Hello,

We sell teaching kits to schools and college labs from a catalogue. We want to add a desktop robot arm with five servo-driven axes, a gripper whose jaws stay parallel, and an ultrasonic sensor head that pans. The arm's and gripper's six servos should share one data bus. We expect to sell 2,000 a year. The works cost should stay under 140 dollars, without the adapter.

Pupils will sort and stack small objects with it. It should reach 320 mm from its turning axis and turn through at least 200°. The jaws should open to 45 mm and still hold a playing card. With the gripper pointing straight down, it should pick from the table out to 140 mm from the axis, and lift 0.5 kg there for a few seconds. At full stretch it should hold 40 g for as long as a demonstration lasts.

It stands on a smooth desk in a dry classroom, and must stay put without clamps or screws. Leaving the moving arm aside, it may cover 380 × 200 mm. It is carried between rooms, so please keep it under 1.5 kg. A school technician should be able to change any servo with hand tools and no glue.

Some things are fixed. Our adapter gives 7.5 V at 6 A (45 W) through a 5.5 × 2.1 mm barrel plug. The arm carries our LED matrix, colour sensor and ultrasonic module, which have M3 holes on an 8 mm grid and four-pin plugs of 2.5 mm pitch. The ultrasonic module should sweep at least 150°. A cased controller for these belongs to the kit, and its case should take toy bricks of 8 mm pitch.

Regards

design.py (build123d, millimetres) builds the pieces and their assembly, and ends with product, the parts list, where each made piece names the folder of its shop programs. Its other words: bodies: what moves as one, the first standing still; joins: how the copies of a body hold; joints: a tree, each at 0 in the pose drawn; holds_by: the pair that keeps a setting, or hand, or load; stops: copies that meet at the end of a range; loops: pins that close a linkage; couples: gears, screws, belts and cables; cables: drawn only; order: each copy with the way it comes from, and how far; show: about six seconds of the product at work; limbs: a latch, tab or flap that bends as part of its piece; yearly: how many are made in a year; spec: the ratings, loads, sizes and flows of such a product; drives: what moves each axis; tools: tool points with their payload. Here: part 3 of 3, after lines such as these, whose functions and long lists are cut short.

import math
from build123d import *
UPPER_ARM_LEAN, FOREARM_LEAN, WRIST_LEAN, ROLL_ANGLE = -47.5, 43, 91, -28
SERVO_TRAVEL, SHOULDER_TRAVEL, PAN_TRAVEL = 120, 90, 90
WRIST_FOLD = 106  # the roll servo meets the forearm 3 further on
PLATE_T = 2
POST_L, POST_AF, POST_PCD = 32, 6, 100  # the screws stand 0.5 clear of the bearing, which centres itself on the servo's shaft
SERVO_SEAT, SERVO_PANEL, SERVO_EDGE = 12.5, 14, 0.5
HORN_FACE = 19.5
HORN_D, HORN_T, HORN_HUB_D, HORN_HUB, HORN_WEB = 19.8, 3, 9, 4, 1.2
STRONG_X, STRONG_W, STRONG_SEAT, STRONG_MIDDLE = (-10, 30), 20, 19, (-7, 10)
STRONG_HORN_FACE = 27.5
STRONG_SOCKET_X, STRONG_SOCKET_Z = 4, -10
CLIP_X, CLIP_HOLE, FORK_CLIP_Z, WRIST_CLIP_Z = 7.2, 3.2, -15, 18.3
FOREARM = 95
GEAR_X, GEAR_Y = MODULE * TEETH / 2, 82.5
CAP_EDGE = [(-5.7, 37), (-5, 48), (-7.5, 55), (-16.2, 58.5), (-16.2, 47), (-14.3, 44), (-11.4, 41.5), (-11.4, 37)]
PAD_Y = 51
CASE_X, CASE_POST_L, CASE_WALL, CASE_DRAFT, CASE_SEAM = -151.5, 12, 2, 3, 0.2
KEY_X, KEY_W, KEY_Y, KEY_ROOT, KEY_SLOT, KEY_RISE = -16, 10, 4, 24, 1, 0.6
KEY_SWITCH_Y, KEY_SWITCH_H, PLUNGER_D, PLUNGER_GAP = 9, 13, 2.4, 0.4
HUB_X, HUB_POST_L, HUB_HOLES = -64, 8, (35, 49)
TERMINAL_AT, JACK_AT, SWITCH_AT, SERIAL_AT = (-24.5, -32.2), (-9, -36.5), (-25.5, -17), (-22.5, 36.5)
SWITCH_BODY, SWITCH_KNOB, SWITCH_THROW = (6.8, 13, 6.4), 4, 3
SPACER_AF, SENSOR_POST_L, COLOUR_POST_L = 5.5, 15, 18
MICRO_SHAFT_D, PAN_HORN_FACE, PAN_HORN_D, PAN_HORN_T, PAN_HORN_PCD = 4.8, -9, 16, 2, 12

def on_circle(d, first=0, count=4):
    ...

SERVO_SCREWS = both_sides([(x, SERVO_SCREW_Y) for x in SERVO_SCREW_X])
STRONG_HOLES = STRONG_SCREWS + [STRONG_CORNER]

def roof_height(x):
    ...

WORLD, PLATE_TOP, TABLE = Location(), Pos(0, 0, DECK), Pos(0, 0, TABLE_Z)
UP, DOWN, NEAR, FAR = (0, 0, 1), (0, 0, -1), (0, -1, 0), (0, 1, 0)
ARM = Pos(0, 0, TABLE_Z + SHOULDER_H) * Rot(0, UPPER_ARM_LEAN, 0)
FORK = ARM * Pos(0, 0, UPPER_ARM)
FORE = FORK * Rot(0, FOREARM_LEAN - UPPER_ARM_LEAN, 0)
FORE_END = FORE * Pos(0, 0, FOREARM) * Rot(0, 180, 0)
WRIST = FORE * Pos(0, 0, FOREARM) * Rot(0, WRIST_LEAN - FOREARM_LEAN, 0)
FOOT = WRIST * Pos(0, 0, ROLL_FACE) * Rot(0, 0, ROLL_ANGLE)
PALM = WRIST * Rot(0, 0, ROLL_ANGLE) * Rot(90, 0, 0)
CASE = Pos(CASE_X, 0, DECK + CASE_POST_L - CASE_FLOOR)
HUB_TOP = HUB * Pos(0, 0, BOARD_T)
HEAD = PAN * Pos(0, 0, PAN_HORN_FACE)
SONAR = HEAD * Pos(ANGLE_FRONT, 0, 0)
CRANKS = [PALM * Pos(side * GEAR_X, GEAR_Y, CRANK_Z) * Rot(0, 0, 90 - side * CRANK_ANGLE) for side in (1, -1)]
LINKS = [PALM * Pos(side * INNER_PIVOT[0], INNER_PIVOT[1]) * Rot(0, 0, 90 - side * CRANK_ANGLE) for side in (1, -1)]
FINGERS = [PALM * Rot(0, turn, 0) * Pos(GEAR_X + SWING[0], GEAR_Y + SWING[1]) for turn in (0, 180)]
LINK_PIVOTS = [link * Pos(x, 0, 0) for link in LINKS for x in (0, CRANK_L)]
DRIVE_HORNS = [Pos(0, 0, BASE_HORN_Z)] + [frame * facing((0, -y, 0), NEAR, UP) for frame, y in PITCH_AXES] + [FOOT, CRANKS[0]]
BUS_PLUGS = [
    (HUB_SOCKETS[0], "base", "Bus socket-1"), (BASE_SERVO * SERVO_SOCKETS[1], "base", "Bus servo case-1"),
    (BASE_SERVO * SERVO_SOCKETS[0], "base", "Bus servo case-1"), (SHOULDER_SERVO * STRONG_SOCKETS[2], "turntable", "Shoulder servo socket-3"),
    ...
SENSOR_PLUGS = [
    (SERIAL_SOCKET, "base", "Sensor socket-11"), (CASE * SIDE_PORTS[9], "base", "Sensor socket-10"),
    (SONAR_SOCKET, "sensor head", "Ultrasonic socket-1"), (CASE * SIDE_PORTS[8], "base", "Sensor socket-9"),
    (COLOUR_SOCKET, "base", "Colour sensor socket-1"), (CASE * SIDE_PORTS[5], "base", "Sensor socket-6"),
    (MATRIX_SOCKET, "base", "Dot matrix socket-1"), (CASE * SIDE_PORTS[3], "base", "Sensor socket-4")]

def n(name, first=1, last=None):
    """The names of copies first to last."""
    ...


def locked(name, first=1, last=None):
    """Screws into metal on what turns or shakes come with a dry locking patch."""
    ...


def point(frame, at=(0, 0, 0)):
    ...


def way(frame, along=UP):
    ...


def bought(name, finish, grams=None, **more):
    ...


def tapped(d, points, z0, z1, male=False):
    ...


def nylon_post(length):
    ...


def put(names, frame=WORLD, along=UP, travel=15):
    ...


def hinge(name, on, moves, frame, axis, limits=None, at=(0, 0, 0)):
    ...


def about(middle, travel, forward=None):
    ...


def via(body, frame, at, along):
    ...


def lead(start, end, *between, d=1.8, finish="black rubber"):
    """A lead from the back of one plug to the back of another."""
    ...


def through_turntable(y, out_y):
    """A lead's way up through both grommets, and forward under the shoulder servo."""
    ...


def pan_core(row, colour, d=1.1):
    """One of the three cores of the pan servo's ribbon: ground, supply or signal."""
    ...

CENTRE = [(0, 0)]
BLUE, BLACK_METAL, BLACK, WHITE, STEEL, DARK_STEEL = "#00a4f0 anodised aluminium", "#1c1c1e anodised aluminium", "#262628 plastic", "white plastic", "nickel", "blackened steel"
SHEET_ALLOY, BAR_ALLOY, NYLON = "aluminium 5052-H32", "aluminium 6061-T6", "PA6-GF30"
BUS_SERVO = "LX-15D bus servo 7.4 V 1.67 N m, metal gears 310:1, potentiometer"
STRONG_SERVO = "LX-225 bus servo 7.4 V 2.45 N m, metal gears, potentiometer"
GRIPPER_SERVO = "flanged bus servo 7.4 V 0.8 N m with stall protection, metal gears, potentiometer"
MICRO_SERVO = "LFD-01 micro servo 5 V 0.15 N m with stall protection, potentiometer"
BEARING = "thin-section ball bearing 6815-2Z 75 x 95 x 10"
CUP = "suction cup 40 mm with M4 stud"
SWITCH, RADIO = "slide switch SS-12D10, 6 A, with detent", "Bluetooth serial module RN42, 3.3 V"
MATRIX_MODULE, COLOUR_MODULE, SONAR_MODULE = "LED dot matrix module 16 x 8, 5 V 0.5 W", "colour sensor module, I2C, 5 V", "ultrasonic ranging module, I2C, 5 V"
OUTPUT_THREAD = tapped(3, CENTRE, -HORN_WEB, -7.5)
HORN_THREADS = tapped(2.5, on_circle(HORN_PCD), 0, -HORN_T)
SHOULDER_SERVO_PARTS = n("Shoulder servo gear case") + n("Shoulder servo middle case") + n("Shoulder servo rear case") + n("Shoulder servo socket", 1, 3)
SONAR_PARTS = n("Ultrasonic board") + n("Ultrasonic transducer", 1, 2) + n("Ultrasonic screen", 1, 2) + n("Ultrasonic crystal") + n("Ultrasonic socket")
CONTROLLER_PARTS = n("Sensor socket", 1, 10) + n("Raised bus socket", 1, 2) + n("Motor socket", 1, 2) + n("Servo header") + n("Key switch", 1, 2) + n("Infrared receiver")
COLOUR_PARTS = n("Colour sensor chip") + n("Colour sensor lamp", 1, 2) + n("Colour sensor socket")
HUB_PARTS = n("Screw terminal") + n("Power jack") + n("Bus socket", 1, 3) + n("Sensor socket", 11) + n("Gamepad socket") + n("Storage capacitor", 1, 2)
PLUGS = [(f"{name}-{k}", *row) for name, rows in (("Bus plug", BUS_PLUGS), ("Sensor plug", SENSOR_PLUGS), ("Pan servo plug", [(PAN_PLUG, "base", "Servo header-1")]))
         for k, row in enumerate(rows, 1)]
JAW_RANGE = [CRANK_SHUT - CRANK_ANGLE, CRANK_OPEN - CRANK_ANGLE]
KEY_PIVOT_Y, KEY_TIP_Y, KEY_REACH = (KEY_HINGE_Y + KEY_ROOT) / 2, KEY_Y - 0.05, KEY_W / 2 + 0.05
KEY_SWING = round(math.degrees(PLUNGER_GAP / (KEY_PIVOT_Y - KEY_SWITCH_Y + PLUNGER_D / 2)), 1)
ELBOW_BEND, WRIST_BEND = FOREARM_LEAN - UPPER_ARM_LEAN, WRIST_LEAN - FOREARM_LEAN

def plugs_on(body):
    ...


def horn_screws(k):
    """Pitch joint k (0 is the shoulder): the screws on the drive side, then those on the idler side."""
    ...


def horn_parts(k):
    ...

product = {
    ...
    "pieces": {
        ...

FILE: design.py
        "Bus servo case": bought(BUS_SERVO, BLACK, 41.7, threads=tapped(2, SERVO_SCREWS, SERVO_SEAT, SERVO_SEAT - 6) + tapped(2, SERVO_SCREWS, -SERVO_SEAT, 6 - SERVO_SEAT)
                                 + tapped(3, CENTRE, -HORN_FACE, 7 - HORN_FACE)),
        "Bus servo output": bought(BUS_SERVO, "steel", 1.6, threads=OUTPUT_THREAD),
        "Shoulder servo gear case": bought(STRONG_SERVO, BLACK, 18, threads=tapped(2, STRONG_HOLES, STRONG_SEAT, STRONG_SEAT - 6)),
        "Shoulder servo middle case": bought(STRONG_SERVO, "#1560c8 anodised aluminium", 32),
        "Shoulder servo rear case": bought(STRONG_SERVO, BLACK, 9, threads=tapped(2, STRONG_HOLES, -STRONG_SEAT, 6 - STRONG_SEAT)
                                           + tapped(3, CENTRE, -STRONG_HORN_FACE, 7 - STRONG_HORN_FACE)),
        "Shoulder servo socket": bought(STRONG_SERVO, WHITE, 0.2),
        "Shoulder servo output": bought(STRONG_SERVO, "steel", 1.6, threads=OUTPUT_THREAD),
        "Gripper servo case": bought(GRIPPER_SERVO, BLACK, 52),
        "Gripper servo output": bought(GRIPPER_SERVO, "steel", 1.6, threads=OUTPUT_THREAD),
        "Pan servo case": bought(MICRO_SERVO, BLACK, 10),
        "Pan servo output": bought(MICRO_SERVO, "brass", 1, threads=tapped(2, CENTRE, PAN_HORN_FACE + HORN_WEB, PAN_HORN_FACE + 7.5)),
        "Drive horn": bought("aluminium disc horn 25T, 4 x M2.5", BLACK_METAL, 2.4, material=BAR_ALLOY, threads=HORN_THREADS),
        "Idler horn": bought("aluminium idler disc horn, 4 x M2.5", BLACK_METAL, 2.3, material=BAR_ALLOY, threads=HORN_THREADS),
        "Pan horn": bought("aluminium micro disc horn 20T, 2 x M2", BLACK_METAL, 1.2, material=BAR_ALLOY, threads=tapped(2, on_circle(PAN_HORN_PCD, 90, 2), 0, PAN_HORN_T)),
        "Bearing outer ring": bought(BEARING, "steel", 90, material="bearing steel 100Cr6"),
        "Bearing inner ring": bought(BEARING, "steel", 60, material="bearing steel 100Cr6"),
        "Suction cup": bought(CUP, "#d8d8dc plastic", 4, material="PVC"),
        "Cup stud": bought(CUP, "zinc steel", 1.3, threads=tapped(4, CENTRE, 0, PLATE_T + 4, male=True)),
        "Lead grommet": bought("rubber grommet for a 13 hole in 3 sheet, bore 10", "black rubber", material="rubber"),
        "Cable clip": bought("nylon saddle clip for a flat lead, two 3.2 holes", WHITE, material="PA6"),
        "Clip rivet": bought("nylon snap rivet for a 3.2 hole, grip 2.3", WHITE, material="PA6"),
        "Tube dowel": bought("half-length grooved pin DIN 1474 2 x 6", "steel", material="free-cutting steel 11SMnPb30"),
        "Turntable post": bought("brass hexagon spacer M4 x 32, female-female", "brass", material="brass C360", threads=tapped(4, CENTRE, 0, POST_L)),
        "Controller post": bought("aluminium hexagon spacer M3 x 12, female-female", BLACK_METAL, material=BAR_ALLOY, threads=tapped(3, CENTRE, 0, CASE_POST_L)),
        "Board post": nylon_post(HUB_POST_L),
        "Sensor post": nylon_post(SENSOR_POST_L),
        "Colour sensor post": nylon_post(COLOUR_POST_L),
        "Pan spacer": bought("nylon spacer 4 x 2.2 x 4", BLACK, material="PA6"),
        "Post screw, thread lock": bought("ISO7045 M4x8", STEEL),
        "Ring screw, thread lock": bought("ISO7045 M4x20", STEEL),
        "Disc screw, thread lock": bought("pan head screw JIS B1111 M4x8", STEEL, material="bolt steel 23MnB4", threads=tapped(4, CENTRE, 0, -8, male=True)),
        **{name: bought("ISO7045 M3x6", STEEL) for name in ("Spline screw, thread lock", "Idler screw", "Deck screw", "Tray screw", "Ultrasonic screw, thread lock")},
        **{name: bought("ISO7045 M3x8", STEEL) for name in ("Sensor post screw", "Module screw")},
        "Seat screw, thread lock": bought("ISO7045 M3x6", DARK_STEEL),
        "Pan plate screw": bought("ISO7045 M3x8", DARK_STEEL),
        "Horn screw, thread lock": bought("ISO7045 M2.5x5", STEEL),
        **{name: bought("ISO7045 M2.5x6", STEEL) for name in ("Gripper horn screw, thread lock", "Tube screw, thread lock")},
        **{name: bought("ISO7045 M2x6", DARK_STEEL) for name in ("Servo screw", "Pan spline screw, thread lock")},
        **{name: bought("ISO7045 M2x4", DARK_STEEL) for name in ("Servo corner screw", "Pan horn screw, thread lock")},
        **{name: bought("TAPPING 2.9x13", DARK_STEEL) for name in ("Flange screw", "Case screw")},
        **{name: bought("ISO4032 M3", STEEL) for name in ("Seat nut", "Foot nut", "Ultrasonic nut")},
        "Foot screw, thread lock": bought("ISO7045 M3x12", DARK_STEEL),
        "Crank screw": bought("ISO7045 M3x12", STEEL),
        "Link screw": bought("ISO7045 M3x14", STEEL),
        "Board screw": bought("ISO7045 M3x5", STEEL),
        "Pan servo screw": bought("ISO7045 M2x12", DARK_STEEL),
        "Pan servo nut": bought("nylon-insert lock nut M2, 4 across flats, 2.8 high", STEEL, material="bolt steel 23MnB4", threads=tapped(2, CENTRE, 0, 2.8)),
        "Dome nut": bought("DIN1587 M4", STEEL),
        "Lock nut": bought("ISO10511 M3", STEEL),
        "Pivot washer": bought("ISO7089 M3", STEEL),
        "Sensor socket": bought("side-entry socket, 4 pins at 2.5 mm, 3 A", WHITE, 0.4),
        "Bus socket": bought("top-entry socket, 3 pins at 2.5 mm, 3 A", WHITE, 0.3),
        "Raised bus socket": bought("raised side-entry socket, 3 pins at 2.5 mm, 3 A", WHITE, 0.4),
        "Motor socket": bought("raised side-entry socket, 2 pins at 2.5 mm, 3 A", WHITE, 0.3),
        "Servo header": bought("shrouded right-angle pin connector, 3 x 6 pins at 2.54 mm, 3 A", BLACK, 2),
        "Gamepad socket": bought("upright side-entry USB-A socket", STEEL, 2.5),
        "Infrared receiver": bought("infrared receiver TSOP38G36, 3.3 V", BLACK, 0.3),
        "Key switch": bought("tactile switch 6 x 6 x 13", BLACK, 0.4),
        "Lamp lens": bought("snap-in lamp lens for a 4.5 hole in a 2 mm wall", "clear", 0.1, material="PC"),
        "Screw terminal": bought("screw terminal, 2 poles at 5 mm, 15 A", "#2f7fdc plastic", 1.6),
        "Power jack": bought("barrel jack 5.5 x 2.1, 6 A", BLACK, 1.5),
        "Power switch case": bought(SWITCH, STEEL, 1.5),
        "Power switch slider": bought(SWITCH, BLACK, 0.2),
        "Storage capacitor": bought("electrolytic capacitor 220 uF 16 V, 6.3 x 7.7", "aluminium", 0.4),
        "Radio board": bought(RADIO, "#3f8a42 plastic", 1),
        "Radio chip": bought(RADIO, BLACK, 0.2),
        "Bus plug": bought("keyed plug of a bus lead, 3 pins at 2.5 mm", WHITE, 0.2),
        "Sensor plug": bought("keyed plug of a sensor lead, 4 pins at 2.5 mm", WHITE, 0.3),
        "Pan servo plug": bought("servo plug, 3 pins at 2.54 mm", BLACK, 0.3),
        "Dot matrix board": bought(MATRIX_MODULE, BLACK, 5),
        "Dot matrix block": bought(MATRIX_MODULE, "#cfcfd4 plastic", 7),
        "Dot matrix socket": bought(MATRIX_MODULE, WHITE, 0.4),
        "Colour sensor board": bought(COLOUR_MODULE, WHITE, 3.2),
        "Colour sensor chip": bought(COLOUR_MODULE, BLACK, 0.1),
        "Colour sensor lamp": bought(COLOUR_MODULE, "#e8a13a plastic", 0.02),
        "Colour sensor socket": bought(COLOUR_MODULE, WHITE, 0.4),
        "Ultrasonic board": bought(SONAR_MODULE, BLACK, 4),
        "Ultrasonic transducer": bought(SONAR_MODULE, "aluminium", 2),
        "Ultrasonic screen": bought(SONAR_MODULE, "dark grey plastic", 0.1),
        "Ultrasonic crystal": bought(SONAR_MODULE, STEEL, 0.4),
        "Ultrasonic socket": bought(SONAR_MODULE, WHITE, 0.4),
    },
    "bodies": {
        "base": n("Base plate"),
        "turntable": n("Lower disc") + n("Upper disc") + n("Bearing inner ring") + locked("Disc screw", 1, 4) + n("Shoulder seat")
        + locked("Seat screw", 1, 4) + n("Seat nut", 1, 4) + n("Bus servo output", 1) + n("Drive horn", 1) + locked("Horn screw", 1, 4)
        + SHOULDER_SERVO_PARTS + n("Servo screw", 5, 12) + n("Servo corner screw", 1, 2) + n("Idler screw", 1) + n("Lead grommet", 1, 2) + plugs_on("turntable"),
        "upper arm": n("Shoulder fork") + n("Upper arm tube") + n("Elbow fork") + locked("Tube screw", 1, 8) + n("Shoulder servo output")
        + n("Tube dowel", 1, 4) + n("Cable clip", 1) + n("Clip rivet", 1, 2) + n("Bus servo output", 2) + horn_parts(0) + horn_parts(1),
        "forearm": n("Forearm tube") + n("Forearm bracket", 1, 2) + locked("Tube screw", 9, 16) + n("Bus servo case", 2, 3) + n("Servo screw", 13, 20)
        + n("Servo corner screw", 3, 10) + n("Tube dowel", 5, 8) + n("Idler screw", 2, 3) + plugs_on("forearm"),
        "wrist": n("Wrist bracket") + n("Bus servo output", 3) + horn_parts(2) + n("Bus servo case", 4) + n("Servo screw", 21, 24)
        + n("Cable clip", 2) + n("Clip rivet", 3, 4) + plugs_on("wrist"),
        "hand": n("Gripper plate") + n("Gripper foot") + n("Bus servo output", 4) + n("Drive horn", 5) + locked("Spline screw", 4) + locked("Gripper horn screw", 1, 2)
        + locked("Foot screw", 1, 2) + n("Foot nut", 1, 2) + n("Gripper servo case") + n("Flange screw", 1, 4) + plugs_on("hand"),
        "drive crank": n("Drive crank") + n("Gripper servo output") + n("Drive horn", 6) + locked("Spline screw", 5) + locked("Gripper horn screw", 3, 4)
        + n("Crank screw", 1) + n("Pivot washer", 1) + n("Lock nut", 5),
        "idler crank": n("Idler crank") + n("Crank screw", 2, 3) + n("Pivot washer", 2, 3) + n("Lock nut", 6, 7),
        **{f"link {k}": n("Inner link", 2 * k - 1, 2 * k) + n("Link screw", 2 * k - 1, 2 * k) + n("Lock nut", 2 * k - 1, 2 * k) for k in (1, 2)},
        **{f"finger {k}": n("Finger", k) + n("Fingertip cap", k) for k in (1, 2)},
        "sensor head": n("Sensor bracket") + n("Pan servo output") + n("Pan horn") + locked("Pan spline screw") + locked("Pan horn screw", 1, 2) + SONAR_PARTS
        + locked("Ultrasonic screw", 1, 2) + n("Ultrasonic nut", 1, 2) + plugs_on("sensor head"),
        "switch slider": n("Power switch slider"),
    },
    "joins": [[name, "Controller board-1", "solder"] for name in CONTROLLER_PARTS]
    + [[name, "Servo board-1", "solder"] for name in HUB_PARTS + n("Power switch case") + n("Radio board")]
    + [["Radio chip-1", "Radio board-1", "solder"]]
    + [[f"Dot matrix {part}-1", "Dot matrix board-1", "solder"] for part in ("block", "socket")]
    + [[name, "Colour sensor board-1", "solder"] for name in COLOUR_PARTS]
    + [[name, "Ultrasonic board-1", "solder"] for name in n("Ultrasonic transducer", 1, 2) + n("Ultrasonic crystal") + n("Ultrasonic socket")]
    # A plug holds by its sprung contacts and a friction ramp, and pulls out by hand
    + [[name, socket_name, "press"] for name, _, _, socket_name in PLUGS]
    + [[f"Fingertip cap-{k}", f"Finger-{k}", "press"] for k in (1, 2)]
    + [[name, "Upper arm tube-1" if k < 4 else "Forearm tube-1", "press"] for k, name in enumerate(n("Tube dowel", 1, 8))]
    + [[name, held, "snap"] for k, cheek in enumerate(("Elbow fork-1", "Wrist bracket-1"), 1)
       for name in n("Clip rivet", 2 * k - 1, 2 * k) for held in (cheek, f"Cable clip-{k}")]
    + [[f"Lamp lens-{k}", "Controller cover-1", "snap"] for k in (1, 2)],
    # The ranges are set in the servos. With the upper arm leaning back, the controller's case ends the elbow's sooner
    "joints": [
        hinge("base", "base", "turntable", DRIVE_HORNS[0], UP, about(0, SERVO_TRAVEL)),
        hinge("shoulder", "turntable", "upper arm", ARM, FAR, about(UPPER_ARM_LEAN, SHOULDER_TRAVEL)),
        hinge("elbow", "upper arm", "forearm", FORE, FAR, about(ELBOW_BEND, SERVO_TRAVEL)),
        hinge("wrist pitch", "forearm", "wrist", WRIST, FAR, about(WRIST_BEND, SERVO_TRAVEL, WRIST_FOLD)),
        hinge("wrist roll", "wrist", "hand", FOOT, UP, about(ROLL_ANGLE + 90, SERVO_TRAVEL)),
        hinge("gripper", "hand", "drive crank", CRANKS[0], DOWN, JAW_RANGE),
        hinge("idler crank", "hand", "idler crank", CRANKS[1], DOWN),
        hinge("finger 1", "drive crank", "finger 1", FINGERS[0], UP),
        hinge("finger 2", "idler crank", "finger 2", FINGERS[1], UP),
        hinge("link 1", "hand", "link 1", LINKS[0], UP),
        hinge("link 2", "hand", "link 2", LINKS[1], UP),
        hinge("sensor pan", "base", "sensor head", HEAD, UP, about(0, PAN_TRAVEL)),
        {"name": "power switch", "type": "slide", "on": "base", "moves": "switch slider", "at": point(HUB_TOP, (*SWITCH_AT, SWITCH_BODY[2])),
         "axis": FAR, "range": [0, SWITCH_THROW], "holds_by": ["Power switch case-1", "Power switch slider-1"]},
    ],
    "stops": [{"joint": "power switch", "at": at, "between": ["Power switch slider-1", "Power switch case-1"]} for at in (0, SWITCH_THROW)],
    "limbs": [{"name": f"key {k}", "of": "Controller cover-1", "range": [0, KEY_SWING], "axis": [side, 0, 0],
               "box": [[KEY_X - KEY_REACH, min(side * KEY_TIP_Y, side * KEY_PIVOT_Y), KEY_SWITCH_H], [KEY_X + KEY_REACH, max(side * KEY_TIP_Y, side * KEY_PIVOT_Y), 26]],
               "at": point(CASE, (KEY_X, side * KEY_PIVOT_Y, roof_height(KEY_X)))} for k, side in ((1, 1), (2, -1))],
    "loops": [{"between": [f"link {k}", f"finger {k}"], "at": point(LINK_PIVOTS[2 * k - 1]), "axis": way(PALM)} for k in (1, 2)],
    "couples": [{"follows": "idler crank", "drive": "gripper", "ratio": -1, "between": ["Idler crank-1", "Drive crank-1"]}],
    # peak is each servo's stall torque, rated the third of it that it holds for long.
    "drives": [
        {"joint": "base", "by": ["Bus servo case-1", "Bus servo output-1"], "rated": 0.56, "peak": 1.67, "speed": 400},
        {"joint": "shoulder", "by": ["Shoulder servo gear case-1", "Shoulder servo output-1"], "rated": 0.82, "peak": 2.45, "speed": 300},
        *[{"joint": joint, "by": [f"Bus servo case-{k}", f"Bus servo output-{k}"], "rated": 0.56, "peak": 1.67, "speed": 400}
          for k, joint in enumerate(("elbow", "wrist pitch", "wrist roll"), 2)],
        {"joint": "gripper", "by": ["Gripper servo case-1", "Gripper servo output-1"], "rated": 0.27, "peak": 0.8, "speed": 150},
        {"joint": "sensor pan", "by": ["Pan servo case-1", "Pan servo output-1"], "rated": 0.05, "peak": 0.15, "speed": 500},
    ],
    "tools": [{"on": "Fingertip cap-1", "at": point(FINGERS[0], (CAP_EDGE[3][0], PAD_Y, 0)), "payload_kg": 0.5}],
    # 7.5 V, 6 A: adapter > extension lead with stop button > jack or screw terminal > slide switch > 6.3 A fuse > MOSFET against a reversed supply > three bus sockets.
    #   Socket 1 feeds base and shoulder; socket 2 feeds elbow, wrist pitch, wrist roll and gripper (ground, supply, half-duplex signal);
    #   each servo holds its own H-bridge and potentiometer. At the rated torques each socket passes about 1.7 A, and under 3 A in a short lift of 0.5 kg.
    #   Stalled servos draw more than the plugs' 3 A, so a resettable fuse before each socket holds 2 A for good and trips by 3.5 A.
    #   Socket 3 feeds the controller and its two spare motor bridges. All three have the same pin-out and fuse, so their leads may change places.
    # 5 V, 2 A: the controller's step-down converter > pan servo (header), dot matrix, colour sensor, ultrasonic module (four-pin leads).
    #   A linear regulator on the servo board > its buzzer and the gamepad receiver.
    # 3.3 V: a linear regulator on each board > the 32-bit microcontrollers and the radio. A four-pin serial lead joins the boards.
    "cables": [
        lead(*BUS_PLUGS[0:2], via("base", PLATE_TOP, (-80, -7, 24.5), (1, -0.1, 0)), via("base", PLATE_TOP, (-40, -14, 23), (1, -0.2, -0.3)), via("base", PLATE_TOP, (6, -24, 5), (1, 0, -0.1))),
        lead(*BUS_PLUGS[2:4], via("base", PLATE_TOP, (8, 27, 2), (-1, 0.3, 0)), via("base", PLATE_TOP, (-18, 29, 2), (-1, -0.3, 0)), via("base", PLATE_TOP, (-31, 12, 7), (0, -1, 0.5)),
             *through_turntable(1.2, 10), via("turntable", TABLE, (20, -STRONG_SOCKET_Z, 12.5), UP)),
        lead(*BUS_PLUGS[4:6], via("base", PLATE_TOP, (-80, 2, 26), (1, -0.3, 0)), via("base", PLATE_TOP, (-44, -5, 22), (1, -0.2, -0.4)),
             via("base", PLATE_TOP, (-31, -13, 5), (0.6, -0.2, -1)), via("base", PLATE_TOP, (-21, -9, 5), (0.3, 0.6, 1)), *through_turntable(-1.2, -10),
             via("turntable", TABLE, (19, -9, 16), (0, 0.1, 1)), via("turntable", TABLE, (13, -3, 33), (-0.7, 0.5, 1)), via("upper arm", ARM, (17.3, 12, 39), (0, 0.2, 1)),
             via("upper arm", ARM, (11, 10, 55), UP), via("upper arm", FORK, (13.8, 15, -30), (0, 0.3, 1)), via("upper arm", FORK, (6, 17, -21), (-1, 0.1, 0.8)),
             via("upper arm", FORK, (0, 18.4, FORK_CLIP_Z), (-0.6, 0, 1)), via("upper arm", FORK, (-7, 17, -9.5), (-1, 0, 0.8)), via("upper arm", FORK, (-14, 17, 0), UP),
             via("forearm", FORE, (-17, 17, 2), (-0.1, 0, 1)), via("forearm", FORE, (-22, 13, 12), (0, -0.5, 1))),
        lead(*BUS_PLUGS[6:8], via("forearm", FORE, (19, 9, 24), UP), via("forearm", FORE, (15, 14, FOREARM / 2), UP), via("forearm", FORE, (18, 15, FOREARM - 25), (0.2, -0.2, 1))),
        lead(*BUS_PLUGS[8:10], via("forearm", FORE_END, (22, 13, 12), (0, 0.5, -1)), via("forearm", FORE_END, (17, 17, 3), (-0.5, 0, -1)),
             via("wrist", WRIST, (-11, 17, 8), (1, 0, 0.8)), via("wrist", WRIST, (0, 18.4, WRIST_CLIP_Z), (0.6, 0, 1)), via("wrist", WRIST, (9, 17.2, 24), (1, 0, 0)),
             via("wrist", WRIST, (25, 19, 23), (0.7, 0.7, 0.2)), via("wrist", WRIST, (23, 24, 28), (-1, 0, 0.3))),
        lead(*BUS_PLUGS[10:12], via("wrist", WRIST, (30, -27, 27), (1, -0.4, -0.2)), via("wrist", WRIST, (69, -12, 40), (0.1, 1, 0.9)),
             via("hand", PALM, (40, GEAR_Y - 8, -37), (-0.6, 1, 0))),
        lead(*BUS_PLUGS[12:14], via("base", PLATE_TOP, (-88, 22, 26), FAR), via("base", PLATE_TOP, (-94, 28, 25), (-1, 0.1, 0))),
        lead(*SENSOR_PLUGS[0:2], via("base", PLATE_TOP, (-100, 54, 15), (-1, 0.1, 0.1))),
        lead(*SENSOR_PLUGS[2:4], via("sensor head", SONAR, (-10, 34, 5), (-1, 0.5, -0.4)), via("base", PLATE_TOP, (58, 36, 3), (-1, -0.6, 0)),
             via("base", PLATE_TOP, (40, 20, 5), (-1, 0, 0.2)), via("base", PLATE_TOP, (4, 38, 13), (-1, 0, 0)), via("base", PLATE_TOP, (-28, 26, 12), (-1, 0, -0.2)),
             via("base", PLATE_TOP, (-50, 42, 2), (-1, 0.3, 0)), via("base", PLATE_TOP, (-110, 58, 5), (-1, 0, 0.1)), via("base", PLATE_TOP, (-131, 55, 15), (-1, -0.2, 0.6))),
        lead(*SENSOR_PLUGS[4:6], via("base", PLATE_TOP, (-178, 65, 22), (-1, -0.9, 0))),
        lead(*SENSOR_PLUGS[6:8], via("base", PLATE_TOP, (-148, -60, 15), (0.8, 1, 0.5))),
        *[pan_core(row, colour) for row, colour in ((-1, "brown"), (0, "red"), (1, "orange"))],
    ],
    # Each servo is driven to mid travel before its horn goes on. The ring screws go in last, once the bearing has centred itself on the base servo.
    "order": [
        {"put": n("Base plate")},
        {"group": "servo board", "steps": [
            {"put": n("Servo board")}, put(HUB_PARTS), put(n("Power switch case") + n("Power switch slider")), put(n("Radio board") + n("Radio chip")),
            put(n("Board post", 1, 4), along=DOWN), put(n("Board screw", 1, 4))]},
        put(["@servo board"]),
        put(n("Deck screw", 5, 8), along=DOWN),
        put(n("Bus servo case", 1) + n("Bus servo output", 1)),
        put(n("Servo screw", 1, 4), along=DOWN),
        put(n("Drive horn", 1)),
        put(n("Turntable post", 1, 4)),
        put(locked("Post screw", 1, 4), along=DOWN),
        put(n("Turntable ring", 1)),
        put(n("Lower disc")),
        put(n("Lead grommet", 1)),
        put(locked("Horn screw", 1, 4)),
        put(n("Bearing outer ring") + n("Bearing inner ring")),
        put(n("Turntable ring", 2)),
        {"group": "shoulder", "steps": [
            {"put": n("Upper disc")}, put(n("Shoulder seat")), put(locked("Seat screw", 1, 4)), put(n("Seat nut", 1, 4), along=DOWN), put(n("Lead grommet", 2)),
            put(SHOULDER_SERVO_PARTS + n("Shoulder servo output"), travel=30),
            put(n("Servo screw", 5, 8) + n("Servo corner screw", 1), along=NEAR), put(n("Servo screw", 9, 12) + n("Servo corner screw", 2), along=FAR)]},
        put(["@shoulder"]),
        put(locked("Disc screw", 1, 4)),
        put(locked("Ring screw", 1, 4), travel=25),
        put(n("Drive horn", 2), along=NEAR),
        put(n("Idler horn", 1), along=FAR),
        {"group": "upper arm", "steps": [
            {"put": n("Upper arm tube")}, put(n("Tube dowel", 1, 2), ARM, DOWN), put(n("Tube dowel", 3, 4), ARM),
            put(n("Shoulder fork"), ARM, DOWN), put(locked("Tube screw", 1, 4), ARM, DOWN), put(n("Elbow fork"), ARM), put(locked("Tube screw", 5, 8), ARM),
            put(n("Cable clip", 1), along=NEAR), put(n("Clip rivet", 1, 2), along=FAR)]},
        put(["@upper arm"], ARM, travel=50),
        *horn_screws(0),

        {"group": "forearm", "steps": [
            {"put": n("Forearm tube")}, put(n("Tube dowel", 5, 6), FORE, DOWN), put(n("Tube dowel", 7, 8), FORE),
            put(n("Forearm bracket", 1), FORE, DOWN), put(locked("Tube screw", 9, 12), FORE, DOWN),
            put(n("Forearm bracket", 2), FORE), put(locked("Tube screw", 13, 16), FORE),
            put(n("Bus servo case", 2) + n("Bus servo output", 2), FORE, DOWN), put(n("Bus servo case", 3) + n("Bus servo output", 3), FORE),
            put(n("Servo screw", 13, 14) + n("Servo screw", 17, 18) + n("Servo corner screw", 3, 4) + n("Servo corner screw", 7, 8), along=NEAR),
            put(n("Servo screw", 15, 16) + n("Servo screw", 19, 20) + n("Servo corner screw", 5, 6) + n("Servo corner screw", 9, 10), along=FAR),
            put(n("Drive horn", 3, 4), along=NEAR), put(n("Idler horn", 2, 3), along=FAR)]},
        put(["@forearm"], ARM, travel=40),
        *horn_screws(1),
        {"group": "wrist", "steps": [
            {"put": n("Wrist bracket")}, put(n("Cable clip", 2), along=NEAR), put(n("Clip rivet", 3, 4), along=FAR),
            {"group": "roll servo", "steps": [
                {"put": n("Bus servo case", 4) + n("Bus servo output", 4)}, put(n("Bus plug", 10), along=FAR), put(n("Bus plug", 11), along=NEAR)]},
            put(["@roll servo"], WRIST, DOWN, 70), put(n("Servo screw", 21, 24), WRIST), put(n("Drive horn", 5), WRIST), put(locked("Spline screw", 4), WRIST),
            put(n("Gripper foot"), WRIST), put(locked("Gripper horn screw", 1, 2), WRIST)]},
        put(["@wrist"], WRIST, travel=35),
        *horn_screws(2),
        {"group": "gripper", "steps": [
            {"put": n("Gripper plate")}, put(n("Idler crank"), PALM), put(n("Pivot washer", 3), PALM, DOWN),
            put(n("Crank screw", 3), PALM, DOWN), put(n("Lock nut", 7), PALM),
            put(n("Gripper servo case") + n("Gripper servo output"), PALM, DOWN), put(n("Flange screw", 1, 4), PALM, DOWN, 35),
            put(n("Drive horn", 6), PALM), put(locked("Spline screw", 5), PALM), put(n("Drive crank"), PALM), put(locked("Gripper horn screw", 3, 4), PALM),
            put(n("Finger", 1, 2), PALM, DOWN), put(n("Crank screw", 1, 2), PALM), put(n("Pivot washer", 1, 2), PALM, DOWN), put(n("Lock nut", 5, 6), PALM, DOWN),
            put(n("Inner link", 1) + n("Inner link", 3), PALM), put(n("Inner link", 2) + n("Inner link", 4), PALM, DOWN),
            put(n("Link screw", 1, 4), PALM), put(n("Lock nut", 1, 4), PALM, DOWN), put(n("Fingertip cap", 1, 2), WRIST)]},
        put(["@gripper"], WRIST),
        put(locked("Foot screw", 1, 2), PALM),
        put(n("Foot nut", 1, 2), PALM, DOWN),
        {"group": "sensor head", "steps": [
            {"put": n("Pan plate")}, put(n("Sensor post", 3, 4), along=DOWN), put(n("Pan plate screw", 1, 2)), put(n("Pan spacer", 1, 2)),
            put(n("Pan servo case") + n("Pan servo output")), put(n("Pan servo screw", 1, 2), travel=25), put(n("Pan servo nut", 1, 2), along=DOWN),
            put(n("Pan horn"), along=DOWN), put(locked("Pan spline screw"), along=DOWN),
            {"group": "ultrasonic module", "steps": [
                {"put": n("Sensor bracket")}, put(SONAR_PARTS, along=(1, 0, 0)), put(locked("Ultrasonic screw", 1, 2), along=(1, 0, 0)),
                put(n("Ultrasonic nut", 1, 2), along=(-1, 0, 0))]},
            put(["@ultrasonic module"], along=DOWN, travel=30), put(locked("Pan horn screw", 1, 2), along=DOWN)]},
        put(["@sensor head"], along=(1, 0, 0), travel=30),
        put(n("Sensor post screw", 5, 6), along=DOWN),
        {"group": "controller", "steps": [
            {"put": n("Controller tray")}, put(n("Controller post", 1, 4), along=DOWN), put(n("Tray screw", 1, 4)),
            {"group": "controller board", "steps": [{"put": n("Controller board")}, put(CONTROLLER_PARTS)]}, put(["@controller board"]),
            put(n("Controller cover"), travel=30), put(n("Case screw", 1, 4), along=DOWN), put(n("Lamp lens", 1, 2), along=(1, 0, 0))]},
        put(["@controller"], travel=30),
        put(n("Deck screw", 1, 4), along=DOWN),
        put(n("Sensor post", 1, 2) + n("Colour sensor post", 1, 2)),
        put(n("Sensor post screw", 1, 4), along=DOWN),
        {"group": "dot matrix", "steps": [{"put": n("Dot matrix board") + n("Dot matrix block") + n("Dot matrix socket")}, put(n("Sensor plug", 7), along=FAR)]},
        put(["@dot matrix"]),
        put(n("Colour sensor board") + COLOUR_PARTS),
        put(n("Module screw", 1, 4)),
        *[put([name], place, travel=6) for name, place, _, _ in PLUGS if name not in ("Bus plug-10", "Bus plug-11", "Sensor plug-7")],
        *[put(n("Suction cup", k) + n("Cup stud", k), along=DOWN) for k in range(1, 5)],
        put(n("Dome nut", 1, 4)),
    ],
    "show": [
        {"move": {"sensor pan": -50, "base": -40, "wrist roll": -62, "gripper": 40}, "seconds": 1},
        {"move": {"shoulder": 75, "elbow": -20, "wrist pitch": 0, "sensor pan": -35}, "seconds": 1.2},
        {"move": {"gripper": -4}, "seconds": 0.5},
        {"move": {"shoulder": 50, "elbow": -30, "wrist pitch": -15, "base": 10, "sensor pan": 10}, "seconds": 0.9},
        {"move": {"shoulder": 75, "elbow": -20, "wrist pitch": 0, "base": 85, "sensor pan": 50}, "seconds": 1.2},
        {"move": {"gripper": 40}, "seconds": 0.4},
        {"move": {"base": 0, "shoulder": 0, "elbow": 0, "wrist pitch": 0, "wrist roll": 0, "gripper": 0, "sensor pan": 0}, "seconds": 1.3},
    ],
    "spec": {"grams": 1200, "volts": 7.5, "watts": 45},
}
